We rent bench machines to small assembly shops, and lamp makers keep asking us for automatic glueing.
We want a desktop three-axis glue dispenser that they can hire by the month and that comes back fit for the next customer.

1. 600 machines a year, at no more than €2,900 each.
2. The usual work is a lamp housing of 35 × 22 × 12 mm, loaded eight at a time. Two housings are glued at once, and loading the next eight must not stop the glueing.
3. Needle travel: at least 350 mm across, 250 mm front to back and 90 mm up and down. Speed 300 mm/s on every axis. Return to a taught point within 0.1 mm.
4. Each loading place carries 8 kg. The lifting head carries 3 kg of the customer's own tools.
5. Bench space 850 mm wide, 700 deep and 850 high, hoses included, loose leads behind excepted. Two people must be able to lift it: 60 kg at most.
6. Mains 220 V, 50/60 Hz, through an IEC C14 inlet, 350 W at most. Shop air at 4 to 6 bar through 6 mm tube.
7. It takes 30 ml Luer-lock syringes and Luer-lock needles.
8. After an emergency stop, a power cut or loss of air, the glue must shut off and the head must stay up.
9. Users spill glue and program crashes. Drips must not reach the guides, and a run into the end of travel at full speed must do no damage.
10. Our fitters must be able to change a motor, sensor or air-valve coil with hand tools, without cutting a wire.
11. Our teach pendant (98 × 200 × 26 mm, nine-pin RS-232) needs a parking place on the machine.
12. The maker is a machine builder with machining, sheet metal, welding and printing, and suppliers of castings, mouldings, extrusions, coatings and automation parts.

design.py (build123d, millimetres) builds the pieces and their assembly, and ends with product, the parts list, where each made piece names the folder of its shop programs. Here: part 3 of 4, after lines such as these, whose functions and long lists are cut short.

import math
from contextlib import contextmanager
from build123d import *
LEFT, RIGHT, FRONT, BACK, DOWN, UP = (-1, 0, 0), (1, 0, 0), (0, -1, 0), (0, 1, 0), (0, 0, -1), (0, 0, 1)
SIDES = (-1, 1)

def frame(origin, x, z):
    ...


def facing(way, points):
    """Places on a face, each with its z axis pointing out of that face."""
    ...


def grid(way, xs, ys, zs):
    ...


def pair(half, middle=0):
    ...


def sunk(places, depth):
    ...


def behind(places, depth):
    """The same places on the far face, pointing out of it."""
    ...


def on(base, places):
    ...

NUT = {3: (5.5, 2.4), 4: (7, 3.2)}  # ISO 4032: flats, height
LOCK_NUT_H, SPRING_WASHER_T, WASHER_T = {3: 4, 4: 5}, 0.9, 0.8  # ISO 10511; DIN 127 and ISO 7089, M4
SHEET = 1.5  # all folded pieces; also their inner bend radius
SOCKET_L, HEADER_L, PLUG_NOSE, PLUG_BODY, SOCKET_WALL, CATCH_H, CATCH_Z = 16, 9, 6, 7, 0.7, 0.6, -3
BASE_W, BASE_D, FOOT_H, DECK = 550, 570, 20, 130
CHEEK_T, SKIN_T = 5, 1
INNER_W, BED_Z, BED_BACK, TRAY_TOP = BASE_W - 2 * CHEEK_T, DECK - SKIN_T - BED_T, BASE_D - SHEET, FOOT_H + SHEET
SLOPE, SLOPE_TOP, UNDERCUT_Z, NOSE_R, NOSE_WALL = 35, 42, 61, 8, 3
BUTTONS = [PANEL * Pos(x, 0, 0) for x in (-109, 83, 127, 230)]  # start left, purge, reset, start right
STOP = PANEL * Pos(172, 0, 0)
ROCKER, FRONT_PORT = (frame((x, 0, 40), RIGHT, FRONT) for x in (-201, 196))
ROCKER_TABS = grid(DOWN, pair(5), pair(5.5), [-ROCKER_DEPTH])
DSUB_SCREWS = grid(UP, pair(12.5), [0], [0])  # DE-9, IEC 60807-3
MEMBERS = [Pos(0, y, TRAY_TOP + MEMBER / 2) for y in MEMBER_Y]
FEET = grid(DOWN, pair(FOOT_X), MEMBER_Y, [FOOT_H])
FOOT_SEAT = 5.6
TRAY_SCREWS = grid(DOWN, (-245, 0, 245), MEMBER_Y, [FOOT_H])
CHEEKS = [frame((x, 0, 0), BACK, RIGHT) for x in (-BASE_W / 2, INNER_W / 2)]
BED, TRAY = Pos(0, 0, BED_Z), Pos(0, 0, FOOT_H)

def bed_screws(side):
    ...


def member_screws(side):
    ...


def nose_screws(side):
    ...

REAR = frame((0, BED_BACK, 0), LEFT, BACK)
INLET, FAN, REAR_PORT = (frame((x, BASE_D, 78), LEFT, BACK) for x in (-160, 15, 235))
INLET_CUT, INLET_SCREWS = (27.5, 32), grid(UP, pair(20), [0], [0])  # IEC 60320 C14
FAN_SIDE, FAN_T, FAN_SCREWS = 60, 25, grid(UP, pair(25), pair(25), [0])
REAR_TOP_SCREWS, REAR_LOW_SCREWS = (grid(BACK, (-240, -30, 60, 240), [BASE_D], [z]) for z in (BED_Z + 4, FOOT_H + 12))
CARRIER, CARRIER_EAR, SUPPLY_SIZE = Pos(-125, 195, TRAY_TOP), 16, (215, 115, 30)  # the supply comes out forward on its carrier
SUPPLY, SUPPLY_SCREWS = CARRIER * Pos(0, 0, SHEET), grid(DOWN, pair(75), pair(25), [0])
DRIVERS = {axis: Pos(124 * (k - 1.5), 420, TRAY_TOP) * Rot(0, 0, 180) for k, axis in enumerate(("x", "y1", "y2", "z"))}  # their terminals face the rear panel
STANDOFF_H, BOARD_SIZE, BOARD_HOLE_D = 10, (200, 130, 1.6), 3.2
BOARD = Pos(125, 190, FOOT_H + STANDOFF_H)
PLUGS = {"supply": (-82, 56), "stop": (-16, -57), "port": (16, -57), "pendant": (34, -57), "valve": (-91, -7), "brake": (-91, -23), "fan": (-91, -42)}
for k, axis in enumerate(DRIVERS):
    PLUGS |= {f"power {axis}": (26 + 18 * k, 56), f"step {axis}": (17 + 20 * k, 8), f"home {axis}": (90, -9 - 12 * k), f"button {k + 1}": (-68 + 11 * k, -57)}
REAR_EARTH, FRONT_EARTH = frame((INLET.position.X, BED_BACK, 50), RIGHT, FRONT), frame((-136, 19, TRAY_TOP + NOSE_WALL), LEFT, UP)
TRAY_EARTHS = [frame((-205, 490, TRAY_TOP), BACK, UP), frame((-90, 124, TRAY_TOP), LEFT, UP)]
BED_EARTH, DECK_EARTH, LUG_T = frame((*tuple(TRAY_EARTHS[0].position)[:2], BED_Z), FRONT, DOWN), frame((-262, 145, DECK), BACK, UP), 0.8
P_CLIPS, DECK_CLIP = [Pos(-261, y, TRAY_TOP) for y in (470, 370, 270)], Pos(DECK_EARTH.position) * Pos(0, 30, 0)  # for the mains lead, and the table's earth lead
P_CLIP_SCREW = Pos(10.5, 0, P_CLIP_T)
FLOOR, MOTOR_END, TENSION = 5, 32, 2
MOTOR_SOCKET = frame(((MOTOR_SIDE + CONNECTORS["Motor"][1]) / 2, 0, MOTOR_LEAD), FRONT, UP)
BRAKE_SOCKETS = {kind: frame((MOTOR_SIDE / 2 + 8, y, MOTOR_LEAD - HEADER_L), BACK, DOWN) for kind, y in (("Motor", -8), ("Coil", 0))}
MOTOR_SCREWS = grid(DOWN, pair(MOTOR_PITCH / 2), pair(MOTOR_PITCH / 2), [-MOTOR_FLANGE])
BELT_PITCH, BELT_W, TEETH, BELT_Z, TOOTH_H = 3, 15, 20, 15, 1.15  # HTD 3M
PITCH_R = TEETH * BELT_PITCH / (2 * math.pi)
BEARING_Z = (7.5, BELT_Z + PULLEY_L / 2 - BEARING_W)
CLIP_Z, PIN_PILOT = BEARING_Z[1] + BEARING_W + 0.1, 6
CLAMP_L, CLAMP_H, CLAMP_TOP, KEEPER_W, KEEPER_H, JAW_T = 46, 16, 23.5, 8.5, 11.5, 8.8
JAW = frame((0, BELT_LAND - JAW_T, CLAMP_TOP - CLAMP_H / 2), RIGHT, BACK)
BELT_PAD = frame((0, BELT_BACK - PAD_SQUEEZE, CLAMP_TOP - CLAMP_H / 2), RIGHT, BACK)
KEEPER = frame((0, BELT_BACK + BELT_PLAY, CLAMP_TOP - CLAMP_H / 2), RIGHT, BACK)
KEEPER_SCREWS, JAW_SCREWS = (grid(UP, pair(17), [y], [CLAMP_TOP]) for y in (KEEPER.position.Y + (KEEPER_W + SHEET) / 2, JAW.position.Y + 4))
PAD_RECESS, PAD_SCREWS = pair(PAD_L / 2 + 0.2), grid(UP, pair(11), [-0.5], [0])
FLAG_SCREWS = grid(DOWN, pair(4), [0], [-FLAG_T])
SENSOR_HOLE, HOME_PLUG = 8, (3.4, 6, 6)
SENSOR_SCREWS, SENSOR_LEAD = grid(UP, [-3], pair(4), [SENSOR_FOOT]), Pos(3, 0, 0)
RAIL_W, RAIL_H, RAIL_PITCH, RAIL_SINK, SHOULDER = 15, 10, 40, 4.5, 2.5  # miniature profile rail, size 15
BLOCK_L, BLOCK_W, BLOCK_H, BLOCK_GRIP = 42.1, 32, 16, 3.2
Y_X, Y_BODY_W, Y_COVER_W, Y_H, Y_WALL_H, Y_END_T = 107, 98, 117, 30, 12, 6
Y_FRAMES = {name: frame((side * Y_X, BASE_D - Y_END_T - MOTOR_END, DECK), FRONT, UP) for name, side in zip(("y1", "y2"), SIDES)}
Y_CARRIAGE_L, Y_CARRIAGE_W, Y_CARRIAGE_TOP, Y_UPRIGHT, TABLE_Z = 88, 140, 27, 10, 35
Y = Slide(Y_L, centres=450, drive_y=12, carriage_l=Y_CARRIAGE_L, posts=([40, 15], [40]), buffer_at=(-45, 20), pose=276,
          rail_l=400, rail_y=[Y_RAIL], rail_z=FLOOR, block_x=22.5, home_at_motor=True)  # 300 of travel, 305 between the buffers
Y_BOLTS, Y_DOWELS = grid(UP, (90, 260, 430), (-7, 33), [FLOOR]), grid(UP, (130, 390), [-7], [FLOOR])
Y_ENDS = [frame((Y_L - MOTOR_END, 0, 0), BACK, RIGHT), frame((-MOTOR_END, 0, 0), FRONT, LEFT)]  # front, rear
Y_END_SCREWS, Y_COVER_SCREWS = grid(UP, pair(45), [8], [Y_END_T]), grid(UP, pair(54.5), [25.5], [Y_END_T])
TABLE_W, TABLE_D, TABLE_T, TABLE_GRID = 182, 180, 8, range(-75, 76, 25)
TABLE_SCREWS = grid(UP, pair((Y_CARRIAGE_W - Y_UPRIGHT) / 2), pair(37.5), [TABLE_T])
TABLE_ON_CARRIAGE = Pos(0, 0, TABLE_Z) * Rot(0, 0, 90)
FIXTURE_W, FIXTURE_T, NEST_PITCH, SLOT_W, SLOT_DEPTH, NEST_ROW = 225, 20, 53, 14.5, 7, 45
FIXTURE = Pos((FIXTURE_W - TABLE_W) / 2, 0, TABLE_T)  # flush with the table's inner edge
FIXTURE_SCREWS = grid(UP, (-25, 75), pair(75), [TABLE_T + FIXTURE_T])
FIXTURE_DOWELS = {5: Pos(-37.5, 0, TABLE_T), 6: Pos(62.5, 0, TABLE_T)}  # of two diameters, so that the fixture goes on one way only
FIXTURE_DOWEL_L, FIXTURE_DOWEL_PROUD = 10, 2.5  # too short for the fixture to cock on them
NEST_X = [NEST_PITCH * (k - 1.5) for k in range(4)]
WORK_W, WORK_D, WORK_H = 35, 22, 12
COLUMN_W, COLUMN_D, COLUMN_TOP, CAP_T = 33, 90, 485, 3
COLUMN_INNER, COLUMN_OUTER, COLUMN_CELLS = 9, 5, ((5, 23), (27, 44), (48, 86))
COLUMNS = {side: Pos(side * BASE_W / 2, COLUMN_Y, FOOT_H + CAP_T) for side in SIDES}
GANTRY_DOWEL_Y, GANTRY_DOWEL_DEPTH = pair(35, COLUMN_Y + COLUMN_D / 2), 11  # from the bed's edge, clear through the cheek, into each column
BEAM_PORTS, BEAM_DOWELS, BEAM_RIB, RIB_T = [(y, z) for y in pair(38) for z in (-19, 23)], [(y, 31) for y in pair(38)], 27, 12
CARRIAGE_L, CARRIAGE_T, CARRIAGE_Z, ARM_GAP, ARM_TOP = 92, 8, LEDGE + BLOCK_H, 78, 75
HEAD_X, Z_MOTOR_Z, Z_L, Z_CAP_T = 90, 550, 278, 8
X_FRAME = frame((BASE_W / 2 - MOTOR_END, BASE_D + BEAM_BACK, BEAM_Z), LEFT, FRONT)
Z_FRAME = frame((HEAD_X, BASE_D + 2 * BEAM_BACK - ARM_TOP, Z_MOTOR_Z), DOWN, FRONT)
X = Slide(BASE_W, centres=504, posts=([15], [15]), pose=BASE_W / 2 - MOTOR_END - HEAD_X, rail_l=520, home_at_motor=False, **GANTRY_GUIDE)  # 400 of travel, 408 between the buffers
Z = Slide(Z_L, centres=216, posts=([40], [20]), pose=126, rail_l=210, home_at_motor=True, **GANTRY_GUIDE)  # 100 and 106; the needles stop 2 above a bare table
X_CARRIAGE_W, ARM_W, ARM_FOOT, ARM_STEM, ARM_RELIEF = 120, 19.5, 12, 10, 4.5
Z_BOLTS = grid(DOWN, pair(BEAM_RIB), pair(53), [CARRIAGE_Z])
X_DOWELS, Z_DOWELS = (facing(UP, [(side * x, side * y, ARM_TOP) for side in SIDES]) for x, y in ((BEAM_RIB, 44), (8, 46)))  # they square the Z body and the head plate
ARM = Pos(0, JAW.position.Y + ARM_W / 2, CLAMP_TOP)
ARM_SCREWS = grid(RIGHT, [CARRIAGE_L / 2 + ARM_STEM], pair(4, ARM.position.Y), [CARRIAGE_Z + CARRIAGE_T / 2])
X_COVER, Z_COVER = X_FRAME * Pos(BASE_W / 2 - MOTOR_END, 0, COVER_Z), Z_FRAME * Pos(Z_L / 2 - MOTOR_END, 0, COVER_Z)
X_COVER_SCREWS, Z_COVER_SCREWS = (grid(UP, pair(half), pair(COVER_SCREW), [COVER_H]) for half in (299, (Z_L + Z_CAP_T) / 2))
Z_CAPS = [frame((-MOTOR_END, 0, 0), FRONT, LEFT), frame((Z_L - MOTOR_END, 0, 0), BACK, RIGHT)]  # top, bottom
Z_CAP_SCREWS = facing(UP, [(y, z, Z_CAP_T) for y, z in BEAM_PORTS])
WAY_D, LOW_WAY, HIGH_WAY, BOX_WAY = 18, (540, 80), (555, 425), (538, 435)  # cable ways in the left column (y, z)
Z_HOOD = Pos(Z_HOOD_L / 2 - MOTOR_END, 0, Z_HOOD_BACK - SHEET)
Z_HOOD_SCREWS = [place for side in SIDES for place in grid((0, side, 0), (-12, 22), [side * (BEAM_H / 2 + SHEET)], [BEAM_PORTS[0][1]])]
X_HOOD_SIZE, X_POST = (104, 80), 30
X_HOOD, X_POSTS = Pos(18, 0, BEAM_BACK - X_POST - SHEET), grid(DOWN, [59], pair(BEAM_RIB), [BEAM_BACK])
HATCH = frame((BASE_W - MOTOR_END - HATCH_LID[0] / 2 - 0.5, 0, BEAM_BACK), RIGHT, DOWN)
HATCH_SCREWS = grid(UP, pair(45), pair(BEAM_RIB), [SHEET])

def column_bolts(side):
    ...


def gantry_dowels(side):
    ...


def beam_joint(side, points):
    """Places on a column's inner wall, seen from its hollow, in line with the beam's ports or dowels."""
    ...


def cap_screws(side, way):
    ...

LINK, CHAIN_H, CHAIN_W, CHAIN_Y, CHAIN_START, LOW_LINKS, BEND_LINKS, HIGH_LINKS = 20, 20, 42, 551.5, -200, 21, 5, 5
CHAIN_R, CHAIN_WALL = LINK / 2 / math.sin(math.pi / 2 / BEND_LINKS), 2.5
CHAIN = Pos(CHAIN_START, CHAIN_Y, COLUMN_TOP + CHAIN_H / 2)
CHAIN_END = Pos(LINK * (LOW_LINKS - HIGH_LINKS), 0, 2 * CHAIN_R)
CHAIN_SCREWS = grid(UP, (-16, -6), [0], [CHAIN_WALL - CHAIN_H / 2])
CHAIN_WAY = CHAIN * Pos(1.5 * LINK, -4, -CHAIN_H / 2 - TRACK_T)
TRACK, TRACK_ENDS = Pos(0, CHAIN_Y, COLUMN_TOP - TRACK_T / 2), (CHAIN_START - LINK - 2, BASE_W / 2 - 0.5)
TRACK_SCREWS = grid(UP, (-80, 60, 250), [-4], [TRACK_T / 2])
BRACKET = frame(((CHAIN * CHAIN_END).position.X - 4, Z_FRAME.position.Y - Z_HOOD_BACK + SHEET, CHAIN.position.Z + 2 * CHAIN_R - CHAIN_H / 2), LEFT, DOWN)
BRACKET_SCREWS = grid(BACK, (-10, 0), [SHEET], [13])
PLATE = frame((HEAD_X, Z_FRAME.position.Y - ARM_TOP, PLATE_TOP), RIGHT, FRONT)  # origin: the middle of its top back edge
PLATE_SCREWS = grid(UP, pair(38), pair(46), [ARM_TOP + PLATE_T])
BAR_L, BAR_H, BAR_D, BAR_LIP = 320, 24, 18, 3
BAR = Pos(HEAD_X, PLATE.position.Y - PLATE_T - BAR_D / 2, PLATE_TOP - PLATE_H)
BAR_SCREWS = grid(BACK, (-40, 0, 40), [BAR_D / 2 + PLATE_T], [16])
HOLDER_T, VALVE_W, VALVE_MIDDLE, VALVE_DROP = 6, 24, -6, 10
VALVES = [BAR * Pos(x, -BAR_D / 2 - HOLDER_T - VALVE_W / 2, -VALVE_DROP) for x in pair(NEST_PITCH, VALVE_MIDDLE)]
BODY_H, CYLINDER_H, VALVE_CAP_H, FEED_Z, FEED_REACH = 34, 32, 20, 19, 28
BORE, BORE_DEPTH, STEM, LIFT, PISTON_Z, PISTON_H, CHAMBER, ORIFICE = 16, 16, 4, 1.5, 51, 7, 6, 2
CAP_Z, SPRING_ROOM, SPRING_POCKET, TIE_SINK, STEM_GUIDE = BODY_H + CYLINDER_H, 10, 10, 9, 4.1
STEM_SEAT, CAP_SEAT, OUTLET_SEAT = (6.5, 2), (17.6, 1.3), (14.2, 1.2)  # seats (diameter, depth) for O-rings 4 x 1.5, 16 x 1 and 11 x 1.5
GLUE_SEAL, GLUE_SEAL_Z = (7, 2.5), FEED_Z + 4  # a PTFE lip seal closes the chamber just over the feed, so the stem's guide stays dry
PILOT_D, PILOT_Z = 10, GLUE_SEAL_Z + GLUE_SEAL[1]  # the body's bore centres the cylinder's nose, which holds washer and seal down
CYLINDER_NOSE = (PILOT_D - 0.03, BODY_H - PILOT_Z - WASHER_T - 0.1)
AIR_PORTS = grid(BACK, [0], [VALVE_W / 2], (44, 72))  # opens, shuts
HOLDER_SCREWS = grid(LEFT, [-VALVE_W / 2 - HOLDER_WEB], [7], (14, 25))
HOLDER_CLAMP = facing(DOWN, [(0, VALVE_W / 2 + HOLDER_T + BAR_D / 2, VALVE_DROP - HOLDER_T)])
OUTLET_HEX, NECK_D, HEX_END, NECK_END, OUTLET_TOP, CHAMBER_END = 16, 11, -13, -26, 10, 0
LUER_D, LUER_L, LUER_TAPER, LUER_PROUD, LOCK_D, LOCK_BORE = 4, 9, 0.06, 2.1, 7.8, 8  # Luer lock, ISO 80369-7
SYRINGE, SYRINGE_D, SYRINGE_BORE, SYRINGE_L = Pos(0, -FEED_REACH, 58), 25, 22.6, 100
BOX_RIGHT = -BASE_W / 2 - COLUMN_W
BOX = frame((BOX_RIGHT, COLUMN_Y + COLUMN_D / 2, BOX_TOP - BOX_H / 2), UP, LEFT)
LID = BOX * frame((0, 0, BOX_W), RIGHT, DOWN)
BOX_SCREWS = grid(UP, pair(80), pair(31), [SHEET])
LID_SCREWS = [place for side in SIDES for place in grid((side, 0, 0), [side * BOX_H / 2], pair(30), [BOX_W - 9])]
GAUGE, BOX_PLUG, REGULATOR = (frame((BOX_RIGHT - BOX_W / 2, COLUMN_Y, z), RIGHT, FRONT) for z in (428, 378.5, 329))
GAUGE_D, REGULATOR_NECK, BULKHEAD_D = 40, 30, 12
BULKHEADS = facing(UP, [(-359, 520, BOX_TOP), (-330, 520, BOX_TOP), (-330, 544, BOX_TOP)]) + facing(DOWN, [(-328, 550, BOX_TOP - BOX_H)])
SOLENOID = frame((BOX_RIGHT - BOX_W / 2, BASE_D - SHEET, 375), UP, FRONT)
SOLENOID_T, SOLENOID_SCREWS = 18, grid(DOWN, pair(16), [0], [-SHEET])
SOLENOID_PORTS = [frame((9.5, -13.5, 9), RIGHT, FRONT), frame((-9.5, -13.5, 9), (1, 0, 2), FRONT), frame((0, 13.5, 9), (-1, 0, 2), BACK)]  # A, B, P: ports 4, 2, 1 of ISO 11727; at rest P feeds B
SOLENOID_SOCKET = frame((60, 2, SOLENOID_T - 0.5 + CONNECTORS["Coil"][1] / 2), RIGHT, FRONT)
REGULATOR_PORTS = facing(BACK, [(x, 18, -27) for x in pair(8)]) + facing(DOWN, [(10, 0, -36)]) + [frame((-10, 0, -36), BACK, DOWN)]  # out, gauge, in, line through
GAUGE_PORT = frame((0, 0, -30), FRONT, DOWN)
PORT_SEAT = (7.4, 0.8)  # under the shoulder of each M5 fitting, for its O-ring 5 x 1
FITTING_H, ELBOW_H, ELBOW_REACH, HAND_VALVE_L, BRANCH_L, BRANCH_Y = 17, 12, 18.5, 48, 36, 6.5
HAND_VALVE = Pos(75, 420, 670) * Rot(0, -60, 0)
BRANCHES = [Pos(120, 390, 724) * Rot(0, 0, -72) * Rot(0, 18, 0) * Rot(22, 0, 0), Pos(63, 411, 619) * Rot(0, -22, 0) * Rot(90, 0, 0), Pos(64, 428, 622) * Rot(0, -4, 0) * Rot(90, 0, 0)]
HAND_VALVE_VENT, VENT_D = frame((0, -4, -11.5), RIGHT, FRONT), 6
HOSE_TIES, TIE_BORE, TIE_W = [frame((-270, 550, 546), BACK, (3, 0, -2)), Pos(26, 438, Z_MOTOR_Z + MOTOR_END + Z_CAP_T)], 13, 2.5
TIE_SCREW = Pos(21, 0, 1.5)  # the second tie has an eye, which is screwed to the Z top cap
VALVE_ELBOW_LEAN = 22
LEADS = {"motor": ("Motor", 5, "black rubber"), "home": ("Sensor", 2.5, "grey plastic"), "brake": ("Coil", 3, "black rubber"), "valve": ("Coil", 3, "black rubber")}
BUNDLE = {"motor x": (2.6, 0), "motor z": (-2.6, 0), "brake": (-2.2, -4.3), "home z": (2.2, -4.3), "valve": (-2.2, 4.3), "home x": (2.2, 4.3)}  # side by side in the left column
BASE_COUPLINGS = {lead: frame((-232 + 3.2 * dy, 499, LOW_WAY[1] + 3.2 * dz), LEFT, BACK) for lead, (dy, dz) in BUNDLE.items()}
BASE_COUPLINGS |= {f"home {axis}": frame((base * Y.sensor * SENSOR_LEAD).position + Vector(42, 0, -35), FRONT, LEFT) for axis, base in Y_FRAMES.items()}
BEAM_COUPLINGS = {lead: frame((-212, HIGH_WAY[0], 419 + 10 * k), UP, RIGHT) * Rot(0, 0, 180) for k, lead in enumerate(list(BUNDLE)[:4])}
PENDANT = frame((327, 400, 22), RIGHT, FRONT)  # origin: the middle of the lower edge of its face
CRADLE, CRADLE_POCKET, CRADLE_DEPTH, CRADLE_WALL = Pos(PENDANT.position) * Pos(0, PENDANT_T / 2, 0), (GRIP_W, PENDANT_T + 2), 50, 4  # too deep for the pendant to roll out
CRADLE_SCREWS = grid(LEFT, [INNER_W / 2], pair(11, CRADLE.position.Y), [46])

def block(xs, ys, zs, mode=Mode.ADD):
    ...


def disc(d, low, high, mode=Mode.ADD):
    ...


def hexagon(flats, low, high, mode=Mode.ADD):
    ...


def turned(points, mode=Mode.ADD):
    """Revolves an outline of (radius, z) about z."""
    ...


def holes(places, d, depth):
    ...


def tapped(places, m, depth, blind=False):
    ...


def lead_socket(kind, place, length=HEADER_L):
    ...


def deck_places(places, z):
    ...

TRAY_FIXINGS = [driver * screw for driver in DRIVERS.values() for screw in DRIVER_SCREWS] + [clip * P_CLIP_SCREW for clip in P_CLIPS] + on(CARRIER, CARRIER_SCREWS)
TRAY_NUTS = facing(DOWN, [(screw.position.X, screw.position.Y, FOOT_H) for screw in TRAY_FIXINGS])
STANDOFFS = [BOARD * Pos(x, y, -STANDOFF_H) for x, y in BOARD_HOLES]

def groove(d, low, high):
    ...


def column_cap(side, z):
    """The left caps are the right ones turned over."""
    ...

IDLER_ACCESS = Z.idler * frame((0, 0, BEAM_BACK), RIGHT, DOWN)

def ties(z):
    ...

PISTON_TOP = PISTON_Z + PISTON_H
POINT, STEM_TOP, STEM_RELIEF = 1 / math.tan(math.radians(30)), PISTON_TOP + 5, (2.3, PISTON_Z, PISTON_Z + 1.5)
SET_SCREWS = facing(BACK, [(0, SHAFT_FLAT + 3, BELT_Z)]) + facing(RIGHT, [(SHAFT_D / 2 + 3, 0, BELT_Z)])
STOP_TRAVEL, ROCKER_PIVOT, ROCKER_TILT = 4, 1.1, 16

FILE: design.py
def make_solenoid_valve():
    with BuildPart() as valve:
        block((-35, 42), pair(13.5), (0, SOLENOID_T))
        block((42, 70), pair(11), (0.5, SOLENOID_T - 0.5))
        lead_socket("Coil", SOLENOID_SOCKET)
        tapped(SOLENOID_PORTS, 5, 6)
        holes(grid(BACK, pair(14), [13.5], [9]), 4, 5)  # exhausts
        holes(sunk(SOLENOID_SCREWS, SHEET), 3.3, SOLENOID_T)
    return valve.part


def port_stud():
    d, depth = PORT_SEAT
    turned([(0, -4), (2.5, -4), (2.5, depth), (d / 2, depth), (d / 2, 0), (4.5, 0), (4.5, 1.5), (0, 1.5)])


def make_push_in_fitting():
    with BuildPart() as fitting:
        port_stud()
        turned([(0, 1.5), (4.8, 1.5), (4.8, FITTING_H - 2), (3.5, FITTING_H - 2), (3.5, FITTING_H - 1), (4.6, FITTING_H - 1), (4.6, FITTING_H), (0, FITTING_H)])
        hexagon(10, 1.5, 5)
        disc(2.5, -4, FITTING_H, Mode.SUBTRACT)
        disc(4, 3, FITTING_H, Mode.SUBTRACT)
    return fitting.part


def make_push_in_elbow(tube):
    with BuildPart() as elbow:
        port_stud()
        hexagon(8, 1.5, 4)
        turned([(0, 4), (4.5, 4), (4.5, ELBOW_H + 3), (0, ELBOW_H + 3)])
        with Locations(frame((0, 0, ELBOW_H), BACK, RIGHT)):
            disc(10.5, -5, ELBOW_REACH - 2.2)
            disc(tube + 2.5, 0, ELBOW_REACH)
            disc(10, ELBOW_REACH - 1, ELBOW_REACH)
            disc(tube, -2, ELBOW_REACH, Mode.SUBTRACT)
        disc(2.5, -4, ELBOW_H, Mode.SUBTRACT)
    return elbow.part


BULKHEAD_OUT, BULKHEAD_IN, COLLAR_H, COLLAR_NECK = 11, -18, 4, 8.5


def make_bulkhead():
    with BuildPart() as union:
        disc(BULKHEAD_D, BULKHEAD_IN, BULKHEAD_OUT)
        hexagon(14, 0, 8)
        disc(4, BULKHEAD_IN, BULKHEAD_OUT, Mode.SUBTRACT)
        disc(6, -2, BULKHEAD_OUT, Mode.SUBTRACT)
        holes([Pos(0, 0, BULKHEAD_OUT)], COLLAR_NECK, COLLAR_H)
    return union.part


def make_collars(places):
    """The release collars of one push-in fitting."""
    with BuildPart() as collars:
        with Locations(*places):
            disc(COLLAR_NECK, -COLLAR_H, 1.5)
            disc(12.5, 1.5, COLLAR_H)
            disc(6, -COLLAR_H, COLLAR_H, Mode.SUBTRACT)
    return collars.part


HAND_VALVE_MOUTHS = [frame((side * (HAND_VALVE_L / 2 - COLLAR_H), 0, 0), BACK, (side, 0, 0)) for side in SIDES]

BRANCH_MOUTHS = facing(LEFT, [(COLLAR_H, 0, 0)]) + grid(RIGHT, [BRANCH_L - COLLAR_H], pair(BRANCH_Y), [0])


def make_hand_valve():
    with BuildPart() as valve:
        turned([(0, -8), (9.5, -8), (9.5, 14, 1), (0, 14)])
        block(pair(8), pair(3), (14, 23))
        block(pair(12), pair(4), (-15, -7))
        with Locations(*HAND_VALVE_MOUTHS):
            disc(13, -16, 0)
        holes(HAND_VALVE_MOUTHS, 6, HAND_VALVE_L / 2)
        holes(HAND_VALVE_MOUTHS, COLLAR_NECK, COLLAR_H)
        holes(grid(FRONT, pair(8.5), [-4], [-11.5]), 3.3, 8)
        holes([HAND_VALVE_VENT], VENT_D, 4)
    return valve.part


def make_vent_silencer():
    with BuildPart() as silencer:
        turned([(0, -4), (VENT_D / 2, -4), (VENT_D / 2, 2, 1), (0, 2)])
    return silencer.part


def make_y_branch():
    with BuildPart() as branch:
        with BuildSketch(Plane.YZ.offset(16)):
            SlotCenterToCenter(2 * BRANCH_Y, 13)
        extrude(amount=BRANCH_L - COLLAR_H - 16)
        fillet(branch.faces().sort_by(Axis.X)[0].edges(), 4)
        with Locations(BRANCH_MOUTHS[0]):
            disc(12.6, -16, 0)
        holes(BRANCH_MOUTHS[:1], 6, 17)
        holes(BRANCH_MOUTHS[1:], 6, 12)
        holes(BRANCH_MOUTHS, COLLAR_NECK, COLLAR_H)
        block((19, 22), pair(BRANCH_Y), pair(2), Mode.SUBTRACT)
    return branch.part


def make_feed_elbow():
    """Its stud and the Luer adapter's are tapered (DIN 158) and go in with thread sealant, so the elbow is tight when it stands upright."""
    with BuildPart() as elbow:
        turned([(0, FEED_Z - 6.5), (6.5, FEED_Z - 6.5, 4), (6.5, BODY_H), (0, BODY_H)])
        hexagon(14, BODY_H - 5, BODY_H)
        seat = FEED_REACH - VALVE_W / 2
        with Locations(frame((0, 0, FEED_Z), RIGHT, BACK)):
            disc(10, 0, seat - 1)
            disc(8, 0, seat + 5)
            disc(4, -2, seat + 5, Mode.SUBTRACT)
        disc(5, FEED_Z - 3, BODY_H, Mode.SUBTRACT)
        disc(8, BODY_H - 7, BODY_H, Mode.SUBTRACT)
    return elbow.part


LUER_TOP, SYRINGE_TIP = -12, -19  # below the syringe's barrel
NOSE_TIP, HUB_TOP, HUB_END, CANNULA_TOP, NEEDLE_TIP = NECK_END - LUER_PROUD, -21, -36, -32, -52  # below the valve's body


def luer(z, tip):
    return (LUER_D + LUER_TAPER * (z - tip)) / 2, z


def luer_lock(tip):
    """The outline of a male cone that points down, and of the inside of its threaded collar."""
    return [luer(tip, tip), luer(tip + LUER_L, tip), (LOCK_BORE / 2, tip + LUER_L), (LOCK_BORE / 2, tip + LUER_PROUD)]


def make_luer_nose():
    with BuildPart() as nose:
        turned([(0, NOSE_TIP), *luer_lock(NOSE_TIP), (NECK_D / 2, NECK_END, 0.5), (NECK_D / 2, HEX_END), (0, HEX_END)])
        holes([Pos(0, 0, HEX_END)], *PORT_SEAT)
        disc(5, HEX_END - 1, HEX_END + 5)
        disc(ORIFICE, NOSE_TIP, 0, Mode.SUBTRACT)
        for z in (-16, -22):
            groove(NECK_D - 1.2, *pair(1, z))
    return nose.part


def make_luer_adapter():
    seat = BODY_H - SYRINGE.position.Z
    with BuildPart() as adapter:
        disc(8, seat - 6, seat)
        hexagon(11, seat, seat + 6)
        disc(LOCK_D, seat, LUER_TOP)
        turned([(0, seat - 6), (1.5, seat - 6), luer(SYRINGE_TIP - 1, SYRINGE_TIP), luer(LUER_TOP, SYRINGE_TIP), (0, LUER_TOP)], Mode.SUBTRACT)
    return adapter.part


def make_syringe():
    r, bore = SYRINGE_D / 2, SYRINGE_BORE / 2
    with BuildPart() as syringe:
        turned([*luer_lock(SYRINGE_TIP), (5, SYRINGE_TIP + LUER_PROUD), (5, -5), (r, 0), (r, SYRINGE_L), (bore, SYRINGE_L), (bore, 0.8), (1.1, -5), (1.1, SYRINGE_TIP)])
        with BuildSketch(Plane.XY.offset(SYRINGE_L)):
            SlotOverall(40, SYRINGE_D + 1, rotation=90)
            Circle(bore, mode=Mode.SUBTRACT)
        extrude(amount=-2)
    return syringe.part


def make_syringe_piston():
    bore = SYRINGE_BORE / 2
    with BuildPart() as piston:
        turned([(0, -4), (bore, 2), (bore, 10), (bore - 1, 10), (bore - 1, 3), (0, -2.5)])
    return piston.part


ADAPTER_H, ADAPTER_SEAL = 24, -7


def make_syringe_adapter():
    plug = SYRINGE_BORE / 2 - 0.2
    with BuildPart() as adapter:
        turned([(0, -11), (plug, -11), (plug, 6), (6, 7), (5, 14), (2.2, 15), (2, ADAPTER_H), (0, ADAPTER_H)])
        groove(SYRINGE_BORE - 3.4, *pair(1.3, ADAPTER_SEAL))
        with BuildSketch():
            SlotOverall(46, 28, rotation=90)
        extrude(amount=5)
        for side in SIDES:  # bayonet claws under the barrel's flange
            block(pair(6), (side * 20.3, side * 23), (-4.5, 3))
            block(pair(6), (side * 16, side * 23), (-4.5, -2))
        disc(2.5, -11, ADAPTER_H, Mode.SUBTRACT)
    return adapter.part


def make_needle_hub():
    with BuildPart() as hub:
        grip = NECK_END - 1
        turned([luer(HUB_TOP, NOSE_TIP), (LOCK_D / 2, HUB_TOP), (LOCK_D / 2, grip), (5, grip), (5, grip - 2), (2.8, HUB_END + 1.5), (0.6, HUB_END), (0.6, CANNULA_TOP), luer(NOSE_TIP - 1, NOSE_TIP)])
    return hub.part


def make_cannula():
    with BuildPart() as cannula:
        turned([(0.42, NEEDLE_TIP), (0.6, NEEDLE_TIP), (0.6, CANNULA_TOP), (0.42, CANNULA_TOP)])
    return cannula.part


def make_workpiece():
    with BuildPart() as work:
        with BuildSketch():
            RectangleRounded(WORK_W, WORK_D, 4)
        extrude(amount=WORK_H)
        fillet(work.faces().sort_by(Axis.Z)[-1].edges(), 1.5)
        block(pair(SLOT_W / 2 - 0.5), (-40, 0), (0, SLOT_DEPTH))
        with Locations((-6, 0, 0)):
            disc(4, WORK_H, WORK_H + 3)
        holes([Pos(6, 0, WORK_H)], 12, 2)
    return work.part


# ======== Where each copy goes, in the order of assembly
# Medium thread locker goes on every screw, post and buffer of the four slides, on the pulleys' set screws, and on the valve stems in their pistons.

PLACES, BODIES, JOINS, ORDER = {}, {"frame": []}, [], []
JOINTS, STOPS, COUPLES, DRIVES, SPRINGS = [], [], [], [], []


def at(place, point=(0, 0, 0)):
    return [round(v, 3) for v in (place * Pos(*point)).position]


def along(place, way=UP):
    return [round(v, 5) for v in ((place * Pos(*way)).position - place.position).normalized()]


def copy_of(piece, place, body):
    PLACES.setdefault(piece, []).append(place)
    BODIES.setdefault(body, []).append(f"{piece}-{len(PLACES[piece])}")
    return BODIES[body][-1]


def fit(piece, places, body="frame", way=None, travel=60, join=None, **how):
    """Puts a copy at each place. It comes from `way`, or else down its own z axis; join is (the other copy, the kind)."""
    steps = {}
    for place in places:
        steps.setdefault(tuple(way or along(place)), []).append(copy_of(piece, place, body))
    ORDER.extend({"put": names, "from": list(side), "travel": travel, **how} for side, names in steps.items())
    names = BODIES[body][-len(places):]
    if join:
        JOINS.extend([name, *join] for name in names)
    return names


def fit_one(piece, place, *rest, **how):
    return fit(piece, [place], *rest, **how)[0]


def fit_unit(parts, way, travel=60):
    """Puts the parts of one bought unit, each (piece, place, body), in one step."""
    ORDER.append({"put": [copy_of(*part) for part in parts], "from": list(way), "travel": travel})
    return ORDER[-1]["put"]


@contextmanager
def aside(name, way, travel):
    """What is fitted inside is built on the bench, and then goes in as one."""
    start = len(ORDER)
    yield
    ORDER[start:] = [{"group": name, "steps": ORDER[start:]}, {"put": [f"@{name}"], "from": list(way), "travel": travel}]


def lug(point, k=0):
    """The first or second lug of an earth point."""
    return point * Pos(0, 0, k * (LUG_T + SPRING_WASHER_T + NUT[4][1])) * Rot(0, 0, 180 * k)


def fit_lug(place, fastener, body="frame"):
    for piece, z in (("Earth terminal", 0), ("Spring washer", LUG_T), (fastener, LUG_T + SPRING_WASHER_T)):
        fit_one(piece, place * Pos(0, 0, z), body, travel=20)


def fit_earth_stud(point, screw="Button screw M4x12", wall=SHEET, lugs=2):
    """Each lug has a nut of its own, so the first stays on when the second comes off."""
    fit(screw, behind([point], wall))
    for k in range(lugs):
        fit_lug(lug(point, k), "Nut M4")


def fit_lead_clip(place, body="frame"):
    fit_one("Lead clip", place, body, travel=20)
    fit_one("Button screw M4x8", place * P_CLIP_SCREW, body, travel=20)


def plug_in(kind, place, socket, body="frame"):
    fit_one(f"{kind} plug", place, body, travel=PLUG_NOSE + 2, join=(socket, "snap"))


def fit_couplings(where, places):
    """The socket and plug that join two lengths of each of these leads."""
    for lead, place in places.items():
        kind = LEADS[lead.split()[0]][0]
        with aside(f"{lead} coupling in the {where}", BACK, 90):
            plug_in(kind, place, fit_one(f"{kind} socket", place))


def build_panel():
    """With its six screws out, the profile comes off forward, and board and supply lie within reach behind it."""
    profile = fit_one("Front profile", Pos())
    fit_earth_stud(FRONT_EARTH, "Countersunk screw M4x12", NOSE_WALL, lugs=1)
    fit("Push button", BUTTONS)  # their faces go in 2 mm and spring back
    fit("Button nut", behind(BUTTONS, NOSE_WALL), travel=120)
    stop = fit_unit([("Stop button body", STOP, "frame"), ("Stop button head", STOP, "stop button")], along(STOP))
    fit("Stop button nut", behind([STOP], NOSE_WALL), travel=120)
    switch = fit_unit([("Rocker housing", ROCKER, "frame"), ("Rocker", ROCKER, "mains switch")], FRONT)
    JOINS.append([switch[0], profile, "snap"])
    fit("Receptacle", on(ROCKER, ROCKER_TABS), travel=15, join=(switch[0], "press"))
    fit("D-sub socket", sunk([FRONT_PORT], SHEET), way=BACK)
    fit("Jack screw", on(FRONT_PORT, DSUB_SCREWS))
    JOINTS.append({"name": "stop button", "type": "slide", "on": "frame", "moves": "stop button", "at": at(STOP), "axis": along(STOP, DOWN), "range": [0, STOP_TRAVEL], "holds_by": stop})
    JOINTS.append({"name": "mains switch", "type": "hinge", "on": "frame", "moves": "mains switch", "at": at(ROCKER, (0, 0, ROCKER_PIVOT)), "axis": along(ROCKER, FRONT),
                   "range": [0, ROCKER_TILT], "holds_by": switch})


def build_tray():
    tray = fit_one("Tray", TRAY)
    fit("Clinch nut M4", TRAY_NUTS + behind(REAR_LOW_SCREWS, 2 * SHEET), travel=10, join=(tray, "press"))
    fit("Standoff", STANDOFFS, way=DOWN, travel=20, join=(tray, "press"))
    fit("Cross member", MEMBERS)
    fit("Button screw M4x10", TRAY_SCREWS)
    fit("Foot", FEET)
    fit("Cap screw M6x20", sunk(FEET, -FOOT_SEAT))
    for point in TRAY_EARTHS:
        fit_earth_stud(point)
    with aside("supply", UP, 60):
        fit_one("Power supply", SUPPLY)
        fit_one("Supply carrier", CARRIER, way=DOWN)
        fit("Button screw M4x5", on(CARRIER, SUPPLY_SCREWS))
    fit("Stepper driver", list(DRIVERS.values()))
    fit("P-clip", P_CLIPS)
    fit("Button screw M4x8", TRAY_FIXINGS)
    fit_one("Controller board", BOARD)
    fit("Button screw M3x6", sunk(STANDOFFS, -STANDOFF_H - BOARD_SIZE[2]))


def build_base():
    """It stands on its feet from the start and is wired from above. What comes later is plugged in at the rear opening."""
    build_tray()
    fit_one("Cheek", CHEEKS[0], way=LEFT)
    fit("Button screw M5x16", member_screws(-1))
    with aside("control panel", FRONT, 100):
        build_panel()
    fit("Button screw M4x16", nose_screws(-1))
    with aside("right cheek", RIGHT, 60):
        fit_one("Cheek", CHEEKS[1])
        fit_one("Pendant cradle", CRADLE, way=RIGHT)
        fit("Button screw M5x12", CRADLE_SCREWS)
    fit("Button screw M5x16", member_screws(1))
    fit("Button screw M4x16", nose_screws(1))


def fit_buffers(base, slide, body):
    for place, posts in zip(on(base * slide.carriage, slide.post_seats), slide.posts):
        for length in posts:
            fit_one(f"Post M4x{length}", place, body, travel=20)
            place = place * Pos(0, 0, length)
        JOINS.append([*fit_unit([("Buffer", place, body), ("Buffer stud", place, body)], along(place), 20), "glue"])  # sold bonded


def stop_at(axis, slide, walls):
    """The buffers that were fitted last meet these copies, at the motor's end and at the idler's."""
    first = len(PLACES["Buffer"]) - 1
    STOPS.extend({"joint": axis, "at": end, "between": [f"Buffer-{first + k}", wall]} for k, (end, wall) in enumerate(zip(slide.ends, walls)))


def fit_belt_clamp(kind, base, slide, fixed, body, screw, grip):
    """The clamp is shut on both ends of the belt on the bench, in plain sight; the loose loop then goes over the motor's pulley, before the idler is in."""
    clamp, back = base * slide.clamp, along(base, DOWN)
    with aside(f"{body} keeper", back, 60):
        fit_one("Belt keeper", clamp * KEEPER, body)
        fit("Set screw M4x8", on(clamp * BELT_PAD, sunk(PAD_SCREWS, -SHEET - 8)), body, travel=20)
    with aside(f"{body} jaw", back, 60):
        jaw = fit_one("Belt jaw", clamp * JAW, body)
        fit_one("Home flag", clamp * slide.flag, body)
        fit("Button screw M3x5", on(clamp * JAW, FLAG_SCREWS), body)
    fit(screw, on(clamp, sunk(KEEPER_SCREWS + JAW_SCREWS, -grip)), body)
    fit_one("Belt pad", clamp * BELT_PAD, body, back)
    return jaw, fit_one(f"{kind} belt", base * slide.drive, fixed, in_place="wound")


def fit_y_carriage(base, body):
    carriage = base * Y.carriage
    for place in Y.blocks:
        fit_one("Y guide block", carriage * place, body, FRONT, Y.rail_l)
    with aside(f"{body} carriage", UP, 60):
        fit_one("Y carriage", carriage, body)
        fit_buffers(base, Y, body)
        jaw, belt = fit_belt_clamp("Y", base, Y, "frame", body, "Countersunk screw M4x12", Y_CARRIAGE_TOP - CLAMP_TOP)
    fit("Cap screw M3x6", on(carriage, sunk(Y.block_screws, FLOOR + BLOCK_H + BLOCK_GRIP - Y_CARRIAGE_TOP)), body)
    return jaw, belt


def fit_gantry_carriage(kind, base, slide, fixed, body):
    carriage = base * slide.carriage
    with aside(f"{body} belt arm", FRONT, 60):
        fit_one("Belt arm", base * slide.clamp * ARM, body)
        jaw, belt = fit_belt_clamp(kind, base, slide, fixed, body, "Button screw M4x20", ARM_FOOT)
    for place in reversed(slide.blocks):
        fit_one(f"{kind} guide block", carriage * place, body, along(base, LEFT), slide.rail_l)
    with aside(f"{kind} carriage with buffers", FRONT, 60):
        plate, (dowels, depth) = fit_one(f"{kind} carriage", carriage, body), (X_DOWELS, 6) if kind == "X" else (Z_DOWELS, 8)
        fit("Dowel 4x12", on(carriage, sunk(dowels, depth)), body, join=(plate, "press"))
        fit_buffers(base, slide, body)
    fit("Cap screw M3x8", on(carriage, sunk(slide.block_screws, BLOCK_GRIP - CARRIAGE_T)), body)
    fit("Cap screw M4x16", on(base * slide.clamp, ARM_SCREWS), body)
    return jaw, belt


def build_slide(axis, base, slide, fixed, moving):
    """Guides, belt drive and carriage of one axis, with its joints. Every axis counts up toward its motor."""
    out, back, kind = along(base), along(base, DOWN), axis[0].upper()
    drive, idler, clamp, sensor = on(base, [slide.drive, slide.idler, slide.clamp, slide.sensor])
    rotor, wheel = f"{axis} rotor", f"{axis} idler"
    fit(f"{kind} rail", on(base, slide.rails), fixed)
    fit("Cap screw M3x10", on(base, sunk(slide.rail_screws, RAIL_SINK - RAIL_H)), fixed)
    fit_one("Motor yoke", drive * Pos(0, 0, FLOOR), fixed, along(base, LEFT), 80)
    with aside(f"{axis} motor", back, 130):
        motor = "Brake motor" if axis == "z" else "Motor"
        case, shaft = fit_unit([(motor, drive, fixed), (f"{motor} shaft", drive, rotor)], out)
        pulley = fit_one("Pulley", drive, rotor)
        fit("Set screw M3x3", on(drive, SET_SCREWS), rotor, travel=20)
    if kind == "Y":
        ORDER[-1]["path"] = [[0, 0, -28], [0, 80, 0]]
    fit("Cap screw M4x16", on(drive, MOTOR_SCREWS), fixed, travel=110)
    for connector, socket in (BRAKE_SOCKETS if axis == "z" else {"Motor": MOTOR_SOCKET}).items():
        plug_in(connector, drive * socket, case, fixed)
    with aside(f"{axis} sensor", out, 60):  # its lead comes up through the floor, and is plugged in first
        fork = fit_one("Home sensor", sensor, fixed)
        fit_one("Home plug", sensor * SENSOR_LEAD, fixed, back, 10, join=(fork, "press"))
    fit("Cap screw M3x8", on(sensor, SENSOR_SCREWS), fixed)
    jaw, belt = fit_y_carriage(base, moving) if kind == "Y" else fit_gantry_carriage(kind, base, slide, fixed, moving)
    with aside(f"{axis} idler", out, 60):  # it is hung in the belt's loop, and goes into its seat while the motor is slack
        idler_wheel, inner_rings = fit_one("Idler", idler, wheel), []
        for z, side in zip(BEARING_Z, (back, out)):
            outer, inner = fit_unit([("Bearing outer ring", idler * Pos(0, 0, z), wheel), ("Bearing inner ring", idler * Pos(0, 0, z), fixed)], side, 20)
            JOINS.append([outer, idler_wheel, "press"])
            inner_rings.append(inner)
        pin = fit_one("Idler pin", idler, fixed, back)
        JOINS.extend([ring, pin, "glue"] for ring in inner_rings)
        fit_one("E-clip", idler * Pos(0, 0, CLIP_Z), fixed, along(base, LEFT), 20, join=(pin, "snap"))
    fit("Flange nut", behind([idler], 0), fixed)
    JOINTS.append({"name": axis, "type": "slide", "on": fixed, "moves": moving, "at": at(clamp, (0, 0, BELT_Z)), "axis": along(base, LEFT), "range": sorted(slide.ends)})
    JOINTS.append({"name": rotor, "type": "hinge", "on": fixed, "moves": rotor, "at": at(drive), "axis": out})
    JOINTS.append({"name": wheel, "type": "hinge", "on": fixed, "moves": wheel, "at": at(idler, (0, 0, BELT_Z)), "axis": out})
    COUPLES.append({"follows": rotor, "drive": axis, "ratio": 360 / (TEETH * BELT_PITCH), "between": [pulley, jaw], "belt": belt})
    COUPLES.append({"follows": wheel, "drive": rotor, "between": [idler_wheel, pulley], "belt": belt})
    DRIVES.append({"joint": axis, "by": [case, shaft], "rated": round(600 / PITCH_R), "peak": int(1200 / PITCH_R), "speed": 300, "brake": axis == "z"})  # half and all of 1.2 N m


def table_place(axis):
    return Y_FRAMES[axis] * Y.carriage * TABLE_ON_CARRIAGE * Rot(0, 0, 180 if axis == "y1" else 0)


TABLE_EARTH = table_place("y1") * frame((TABLE_GRID[-1], TABLE_GRID[1], 0), (1, 2, 0), DOWN)
TABLE_CLIP = table_place("y1") * frame((TABLE_GRID[-1] + P_CLIP_SCREW.position.X, 0, 0), LEFT, DOWN)


def build_y_module(axis):
    base, table = Y_FRAMES[axis], f"{axis} table"
    fit_one("Y body", base)
    fit("Countersunk screw M5x16", on(base, Y_BOLTS))
    build_slide(axis, base, Y, "frame", table)
    plates = [fit_one(piece, end) for piece, end in zip(("Y front plate", "Y rear plate"), on(base, Y_ENDS))]
    fit("Cap screw M4x14", [base * end * screw for end in Y_ENDS for screw in Y_END_SCREWS])
    stop_at(axis, Y, plates[::-1])
    fit("Cap screw M4x20", on(base, sunk(Y.jack, -Y_END_T)))  # draws the belt tight; the motor's screws then clamp the yoke
    fit_one("Y cover", base)
    fit("Button screw M3x12", [base * end * screw for end in Y_ENDS for screw in Y_COVER_SCREWS])
    with aside(f"{table} top", UP, 60):
        plate = fit_one("Table", table_place(axis), table)
        for d, place in FIXTURE_DOWELS.items():
            fit(f"Dowel {d}x{FIXTURE_DOWEL_L}", sunk([table_place(axis) * place], FIXTURE_DOWEL_L - FIXTURE_DOWEL_PROUD), table, join=(plate, "press"))
        if axis == "y1":
            fit_lug(TABLE_EARTH, "Button screw M4x8", table)
            fit_lead_clip(TABLE_CLIP, table)
    fit("Cap screw M4x12", on(table_place(axis), sunk(TABLE_SCREWS, 4.5)), table)


def build_deck():
    with aside("deck", UP, 120):
        bed = fit_one("Bed", BED)
        fit("Dowel 6x14", deck_places(Y_DOWELS, DECK - 9.5), join=(bed, "press"))
        fit_one("Deck skin", Pos(0, 0, DECK - SKIN_T))
        for point in (BED_EARTH, DECK_EARTH):
            fit_lug(point, "Button screw M4x8")
        fit_lead_clip(DECK_CLIP)
        for axis in Y_FRAMES:
            build_y_module(axis)
    for side in SIDES:
        fit("Button screw M5x16", bed_screws(side))
        fit("Dowel 5x24", sunk(gantry_dowels(side), GANTRY_DOWEL_DEPTH), join=(bed, "press"))


def fit_column_cap(side, way):
    fit_one("Column cap", column_cap(side, COLUMN_TOP - CAP_T if way == UP else FOOT_H), way=way, travel=15)
    fit("Button screw M4x10", cap_screws(side, way), travel=15)


def fit_column(piece, side):
    with aside(piece.lower(), (side, 0, 0), 40):
        name = fit_one(piece, COLUMNS[side])
        fit("Dowel 4x12", behind(beam_joint(side, BEAM_DOWELS), 3), join=(name, "press"))
        fit_column_cap(side, DOWN)
    fit("Cap screw M6x14", column_bolts(side))


def build_gantry():
    """The column's leads are drawn in through its open top; the split bushes then close round them."""
    fit_column("Left column", -1)
    for bush, way, mouth in (("Cheek bush", RIGHT, (-INNER_W / 2, *LOW_WAY)), ("Gantry bush", RIGHT, (-BASE_W / 2, *HIGH_WAY)), ("Column bush", LEFT, (BOX_RIGHT, *BOX_WAY))):
        fit_one(bush, frame(mouth, UP, way), travel=30, join=("Left column-1", "snap"))
    with aside("x axis", RIGHT, 40):
        fit_one("X beam", X_FRAME)
        build_slide("x", X_FRAME, X, "frame", "x carriage")
        fit_one("Beam bush", CHAIN_WAY, join=("X beam-1", "snap"))
    fit("Cap screw M6x20", beam_joint(-1, BEAM_PORTS))
    fit_column("Right column", 1)
    fit("Cap screw M6x20", beam_joint(1, BEAM_PORTS))
    stop_at("x", X, ["Right column-1", "Left column-1"])
    fit("Cap screw M4x20", on(X_FRAME, sunk(X.jack, -COLUMN_INNER)))
    fit("Column plug", sunk(beam_joint(1, BEAM_PORTS), COLUMN_INNER - COLUMN_W) + facing(RIGHT, [at(X_FRAME * X.jack[0], (0, 0, COLUMN_W))]), join=("Right column-1", "snap"))
    for side in SIDES:
        fit_column_cap(side, UP)
    fit_one("X cover", X_COVER)
    fit("Button screw M3x16", on(X_COVER, X_COVER_SCREWS))
    fit(f"Post M4x{X_POST}", on(X_FRAME, X_POSTS))
    fit_one("X hood", X_FRAME * X_HOOD, way=BACK)
    fit("Button screw M4x8", on(X_FRAME, sunk(X_POSTS, -X_POST - SHEET)))


def build_z_unit():
    body = "x carriage"
    fit_one("Z body", Z_FRAME, body)
    fit("Cap screw M5x35", on(X_FRAME * X.carriage, Z_BOLTS), body)
    build_slide("z", Z_FRAME, Z, body, "head")
    fit_one("Beam plug", Z_FRAME * IDLER_ACCESS, body, join=("Z body-1", "snap"))
    for piece, end in zip(("Z top cap", "Z bottom cap"), on(Z_FRAME, Z_CAPS)):
        fit_one(piece, end, body)
        fit("Countersunk screw M6x20", on(end, Z_CAP_SCREWS), body)
    stop_at("z", Z, ["Z top cap-1", "Z bottom cap-1"])
    fit("Cap screw M4x20", on(Z_FRAME, sunk(Z.jack, -Z_CAP_T)), body)
    fit_one("Z cover", Z_COVER, body)
    fit("Button screw M3x16", on(Z_COVER, Z_COVER_SCREWS), body)
    with aside("z hood", BACK, 110):
        hood = fit_one("Z hood", Z_FRAME * Z_HOOD, body)
        fit("Clinch nut M3", on(BRACKET, behind(BRACKET_SCREWS, 2 * SHEET)), body, travel=10, join=(hood, "press"))
        bracket = fit_one("Chain bracket", BRACKET, body, BACK)
        fit("Button screw M3x5", on(BRACKET, BRACKET_SCREWS), body)
        fit("Clinch nut M3", on(CHAIN * CHAIN_END, behind(CHAIN_SCREWS, CHAIN_WALL + SHEET)), body, travel=10, join=(bracket, "press"))
    fit("Button screw M3x6", on(Z_FRAME, Z_HOOD_SCREWS), body)
    fit_one("Chain track", TRACK, way=BACK, path=[[0, 0, 3], [0, 60, 0]])
    fit("Countersunk screw M3x8", on(TRACK, TRACK_SCREWS))
    fit_unit([("Drag chain run", CHAIN, "frame"), ("Drag chain loop", CHAIN, body)], BACK)  # its links roll from the one part into the other
    ORDER[-1]["path"] = [[0, 0, 3], [0, 60, 0]]
    fit("Button screw M3x12", on(CHAIN, CHAIN_SCREWS))
    fit("Button screw M3x6", on(CHAIN * CHAIN_END, CHAIN_SCREWS), body)
    fit_couplings("beam", BEAM_COUPLINGS)
    fit_one("Hatch lid", X_FRAME * HATCH)
    fit("Button screw M4x8", on(X_FRAME * HATCH, HATCH_SCREWS))


def fit_ports(piece, places, body="frame", travel=20):
    """Screws a fitting into each M5 port, on its O-ring."""
    for place in places:
        fit_one("Port seal", place * Pos(0, 0, PORT_SEAT[1] / 2), body, travel=travel)
        fit_one(piece, place, body, travel=travel)


def valve_elbows(k):
    lean = math.radians(VALVE_ELBOW_LEAN) * SIDES[k]
    return [VALVES[k] * frame(port.position, (math.sin(lean), 0, math.cos(lean)), BACK) for port in AIR_PORTS]

def build_valve(k):
    base, name = VALVES[k], f"valve {k + 1}"
    fit_one("Slot nut", base * HOLDER_CLAMP[0] * frame((0, 0, -HOLDER_T - BAR_LIP), along(HOLDER_CLAMP[0].inverse(), RIGHT), UP), "head", (SIDES[k], 0, 0), 140)
    with aside(f"{name} body", FRONT, 50):
        fit_one("Valve body", base, "head")
        fit_one("Valve holder", base, "head", BACK)
        fit("Button screw M4x8", on(base, HOLDER_SCREWS), "head")
        fit_one("Feed elbow", base * Pos(0, -FEED_REACH, 0), "head", FRONT)
        fit_one("Outlet seal", base * Pos(0, 0, OUTLET_SEAT[1] / 2), "head", DOWN)
        outlet = fit_one("Valve outlet", base, "head", DOWN)
        fit_one("Port seal", base * Pos(0, 0, HEX_END - PORT_SEAT[1] / 2), "head", DOWN)
        nose = fit_one("Luer nose", base, "head", DOWN)
    fit("Cap screw M4x14", on(base, HOLDER_CLAMP), "head", travel=30)
    fit_one("Glue seal", base * Pos(0, 0, GLUE_SEAL_Z), "head")
    fit_one("Washer M4", base * Pos(0, 0, PILOT_Z), "head")
    with aside(f"{name} cylinder", UP, 60):
        cylinder = fit_one("Valve cylinder", base * Pos(0, 0, BODY_H), "head")
        fit_one("Stem seal", base * Pos(0, 0, BODY_H - CYLINDER_NOSE[1] + STEM_SEAT[1] / 2), "head", DOWN)
    with aside(f"{name} needle", UP, 100):
        stem = fit_one("Valve stem", base, name)
        piston = fit_one("Valve piston", base * Pos(0, 0, PISTON_Z), name)
        fit_one("Piston seal", base * Pos(0, 0, PISTON_Z + PISTON_H / 2), name)
    spring = fit_one("Valve spring", base * Pos(0, 0, PISTON_TOP), "head")
    fit_one("Cap seal", base * Pos(0, 0, CAP_Z - 0.65), "head")
    fit_one("Valve cap", base * Pos(0, 0, CAP_Z), "head")
    top = CAP_Z + VALVE_CAP_H
    fit("Cap screw M3x50", on(base, ties(top - TIE_SINK)), "head", travel=70)
    screw = fit_one("Set screw M4x30", base * Pos(0, 0, STEM_TOP + LIFT + 30), "head")  # sets the lift; the nut locks it, and the dome nut shuts the air in
    for nut, z in (("Nut M4", top), ("Dome nut M4", top + WASHER_T + NUT[4][1])):
        fit_one("Nylon washer M4", base * Pos(0, 0, z), "head")
        fit_one(nut, base * Pos(0, 0, z + WASHER_T), "head")
    fit_ports("Valve elbow", valve_elbows(k), "head", travel=5)
    syringe = base * SYRINGE
    socket = fit_one("Luer adapter", syringe, "head")
    barrel = fit_one("Syringe", syringe, "head")
    fit_one("Syringe piston", syringe, "head", travel=120, join=(barrel, "press"))  # its lip slides down the barrel behind the glue
    mouth = syringe * Pos(0, 0, SYRINGE_L)
    _, seal = fit_unit([("Syringe adapter", mouth, "head"), ("Adapter seal", mouth * Pos(0, 0, ADAPTER_SEAL), "head")], UP, 30)
    ORDER[-1]["turn"] = {"at": at(mouth), "axis": list(UP), "angle": 90}
    JOINS.append([seal, barrel, "press"])  # the O-ring only seals: bayonet claws under the flange carry the air's 240 N
    hub, _ = fit_unit([("Needle hub", base, "head"), ("Cannula", base, "head")], DOWN, 12)
    JOINS.extend([[barrel, socket, "press"], [hub, nose, "press"]])  # Luer locks: two lugs in the collar's thread draw each cone tight and hold it
    JOINTS.append({"name": name, "type": "slide", "on": "head", "moves": name, "at": at(base, (0, 0, PISTON_Z)), "axis": list(UP), "range": [0, LIFT]})
    STOPS.extend([{"joint": name, "at": 0, "between": [stem, outlet]}, {"joint": name, "at": LIFT, "between": [stem, screw]}])
    SPRINGS.append({"copy": spring, "from": ["head", at(base, (0, 0, CAP_Z + SPRING_POCKET))], "to": [name, at(base, (0, 0, PISTON_TOP))]})
    DRIVES.append({"joint": name, "by": [cylinder, piston], "rated": 75, "peak": 113, "speed": 100})  # at 4 and 6 bar


def build_head():
    with aside("head plate", FRONT, 40):
        fit_one("Head plate", PLATE, "head")
        fit_one("Crossbar", BAR, "head", FRONT)
        fit("Countersunk screw M5x16", on(BAR, BAR_SCREWS), "head")
    fit("Cap screw M5x12", on(Z_FRAME * Z.carriage, sunk(PLATE_SCREWS, 5)), "head")
    for k in range(len(VALVES)):
        build_valve(k)


def build_air():
    box = fit_one("Air box", BOX)
    fit("Button screw M4x8", on(BOX, BOX_SCREWS), travel=90)
    for place in BULKHEADS:
        JOINS.append([*fit_unit([("Bulkhead collar", place, "frame"), ("Bulkhead union", place, "frame")], along(place), 25), "press"])  # release collars are captive and slide
        fit("Bulkhead nut", behind([place], SHEET), travel=20)
    with aside("regulator", BACK, 33):
        regulator = fit_unit([("Regulator body", REGULATOR, "frame"), ("Regulator knob", REGULATOR, "pressure knob")], BACK)
        fit_ports("Push-in fitting", on(REGULATOR, REGULATOR_PORTS[:3]))
        fit_ports("Push-in elbow", on(REGULATOR, REGULATOR_PORTS[3:]))
    ORDER[-1]["path"] = [[0, 32, 0], [-70, 0, 0]]
    fit_one("Regulator nut", REGULATOR)
    JOINTS.append({"name": "pressure knob", "type": "hinge", "on": "frame", "moves": "pressure knob", "at": at(REGULATOR, (0, 0, 16)), "axis": list(BACK), "holds_by": regulator})  # it ends after some turns
    with aside("solenoid", LEFT, 80):
        plug_in("Coil", SOLENOID * SOLENOID_SOCKET, fit_one("Solenoid valve", SOLENOID))
        fit_ports("Push-in elbow", on(SOLENOID, SOLENOID_PORTS))
    fit("Button screw M3x25", on(SOLENOID, SOLENOID_SCREWS))
    fit("Lock nut M3", on(SOLENOID, behind(SOLENOID_SCREWS, SHEET + SOLENOID_T)), travel=10)
    gauge, dial, pointer = fit_unit([("Gauge case", GAUGE, "frame"), ("Gauge dial", GAUGE, "frame"), ("Gauge pointer", GAUGE * Rot(0, 0, 132), "frame")], FRONT)
    JOINS.extend([[gauge, box, "snap"], [dial, gauge, "press"], [pointer, dial, "press"]])  # the pointer turns with the pressure
    fit_ports("Push-in elbow", [GAUGE * GAUGE_PORT], travel=8)
    fit_one("Air box plug", BOX_PLUG, join=(box, "snap"))
    with aside("air box lid", LEFT, 40):
        lid = fit_one("Air box lid", LID)
        fit("Clinch nut M3", on(BOX, behind(LID_SCREWS, 2 * SHEET)), travel=10, join=(lid, "press"))
    fit("Button screw M3x6", on(BOX, LID_SCREWS))
    hanging = "x carriage"  # these hang on their hoses, and follow the carriage loosely
    *inserts, valve = fit_unit([("Hand valve collars", HAND_VALVE, hanging), ("Hand valve silencer", HAND_VALVE * HAND_VALVE_VENT, hanging), ("Hand valve", HAND_VALVE, hanging)], UP)
    JOINS.extend([insert, valve, "press"] for insert in inserts)
    for place, way in zip(BRANCHES, (UP, FRONT, BACK)):
        JOINS.append([*fit_unit([("Y branch collars", place, hanging), ("Y branch", place, hanging)], way), "press"])
    fit_one("Cable tie", HOSE_TIES[0], in_place="tied")
    fit_one("Eye tie", HOSE_TIES[1], hanging, travel=10)
    fit_one("Button screw M3x6", HOSE_TIES[1] * TIE_SCREW, hanging, travel=10)


def close_base():
    fit_couplings("base", BASE_COUPLINGS)
    with aside("rear panel", BACK, 60):
        fit_one("Rear panel", REAR)
        fit_earth_stud(REAR_EARTH)
        fit_one("Mains inlet", INLET)
        fit("Countersunk screw M3x8", on(INLET, sunk(INLET_SCREWS, -3)))
        fit("Nut M3", on(INLET, behind(INLET_SCREWS, SHEET)))
        fit("Fan", sunk([FAN], SHEET), way=FRONT)
        fit("Button screw M4x35", on(FAN, FAN_SCREWS))
        fit("Lock nut M4", on(FAN, behind(FAN_SCREWS, SHEET + FAN_T)))
        fit("D-sub socket", sunk([REAR_PORT], SHEET), way=FRONT)
        fit("Jack screw", on(REAR_PORT, DSUB_SCREWS))
    fit("Button screw M4x10", REAR_TOP_SCREWS + REAR_LOW_SCREWS)
    case, *_ = fit_unit([(f"Pendant {part}", PENDANT, "frame") for part in ("case", "screen", "keys")], UP)
    JOINS.append([case, "Pendant cradle-1", "rests"])
    fit("D-sub plug", sunk([REAR_PORT], SHEET))


def load_fixture(axis, front_nest):
    table, fixture = f"{axis} table", table_place(axis) * FIXTURE
    name = fit_one("Fixture", fixture, table, travel=12)
    fit("Cap screw M4x20", on(table_place(axis), sunk(FIXTURE_SCREWS, 7)), table, travel=30)
    nests = [(x, NEST_ROW) for x in NEST_X[:3]] + [(NEST_X[front_nest], -NEST_ROW)]
    fit("Workpiece", [Pos(fixture.position) * Pos(x, y, FIXTURE_T - SLOT_DEPTH) for x, y in nests], table, travel=10, join=(name, "rests"))


# ======== Cables and hoses

def way_through(corners, d, body="frame"):
    """Stations along straight runs between the corners, with a bend of a little over three diameters at each."""
    points = [Vector(*corner) for corner in corners]
    runs = [(b - a).normalized() for a, b in zip(points, points[1:])]
    stations = [(points[0], runs[0])]
    for corner, before, after in zip(points[1:], runs, runs[1:]):
        reach = 3.3 * d * math.tan(math.radians(before.get_angle(after)) / 2)
        stations += [(corner - before * reach, before), (corner + after * reach, after)]
    return [[body, [round(v, 2) for v in point], [round(v, 3) for v in run]] for point, run in stations + [(points[-1], runs[-1])]]


def leaves(place, reach, body="frame"):
    return [[body, at(place, (0, 0, reach)), along(place)]]


def enters(place, reach, body="frame"):
    return [[body, at(place, (0, 0, reach)), along(place, DOWN)]]


def draped(start, points, end):
    """A free hose: from the last station of start through (body, point) to the first of end."""
    spots = [Vector(*start[-1][1]), *(Vector(*point) for _, point in points), Vector(*end[0][1])]
    ways = [((b - a).normalized() + (c - b).normalized()).normalized() for a, b, c in zip(spots, spots[1:], spots[2:])]
    return start + [[body, list(point), [round(v, 3) for v in way]] for (body, point), way in zip(points, ways)] + end


def cable(d, finish, stations):
    return {"d": d, "finish": finish, "through": stations}


def plug(name, dx=0):
    return at(BOARD * Pos(dx, 0, 0), (*PLUGS[name], BOARD_SIZE[2]))


def above(point, z):
    return [point[0], point[1], z]


def tail(place):
    """Where a wire leaves its lug, and where it may first bend."""
    return [at(place, (reach, 0, 2.2)) for reach in (17, 29)]


def in_chain(y):
    """From the bend of the drag chain to its moving end."""
    turn = LINK * LOW_LINKS
    return [["x carriage", at(CHAIN, (turn, y, 0)), list(RIGHT)], ["x carriage", at(CHAIN, (turn + CHAIN_R, y, CHAIN_R)), list(UP)],
            ["x carriage", at(CHAIN, (turn, y, 2 * CHAIN_R)), list(LEFT)], ["x carriage", at(CHAIN * CHAIN_END, (-LINK, y, 0)), list(LEFT)]]


def plug_end(place):
    return at(place, (0, 0, PLUG_BODY))


def to_socket(place):
    """The last corner of a lead before a coupling's socket, and its end there."""
    return [at(place, (0, 0, -SOCKET_L - reach)) for reach in (11, 0)]


def home_end(base, slide):
    return at(base * slide.sensor * SENSOR_LEAD, (0, 0, -HOME_PLUG[2] / 2))


def up_the_column(lead):
    """Corners from the coupling in the base, through cheek and left column, into the beam's rear cell."""
    (y0, z0), (y1, z1), (dy, dz), start = LOW_WAY, HIGH_WAY, BUNDLE[lead], plug_end(BASE_COUPLINGS[lead])
    x, inside = -BASE_W / 2 - 22 + dz, 2 - INNER_W / 2
    return [start, (start[0], y0 + dy, start[2]), (inside, y0 + dy, z0 + dz), (x, y0 + dy, z0 + dz), (x, y1 + dy, z1 - dz), (inside, y1 + dy, z1 - dz)]
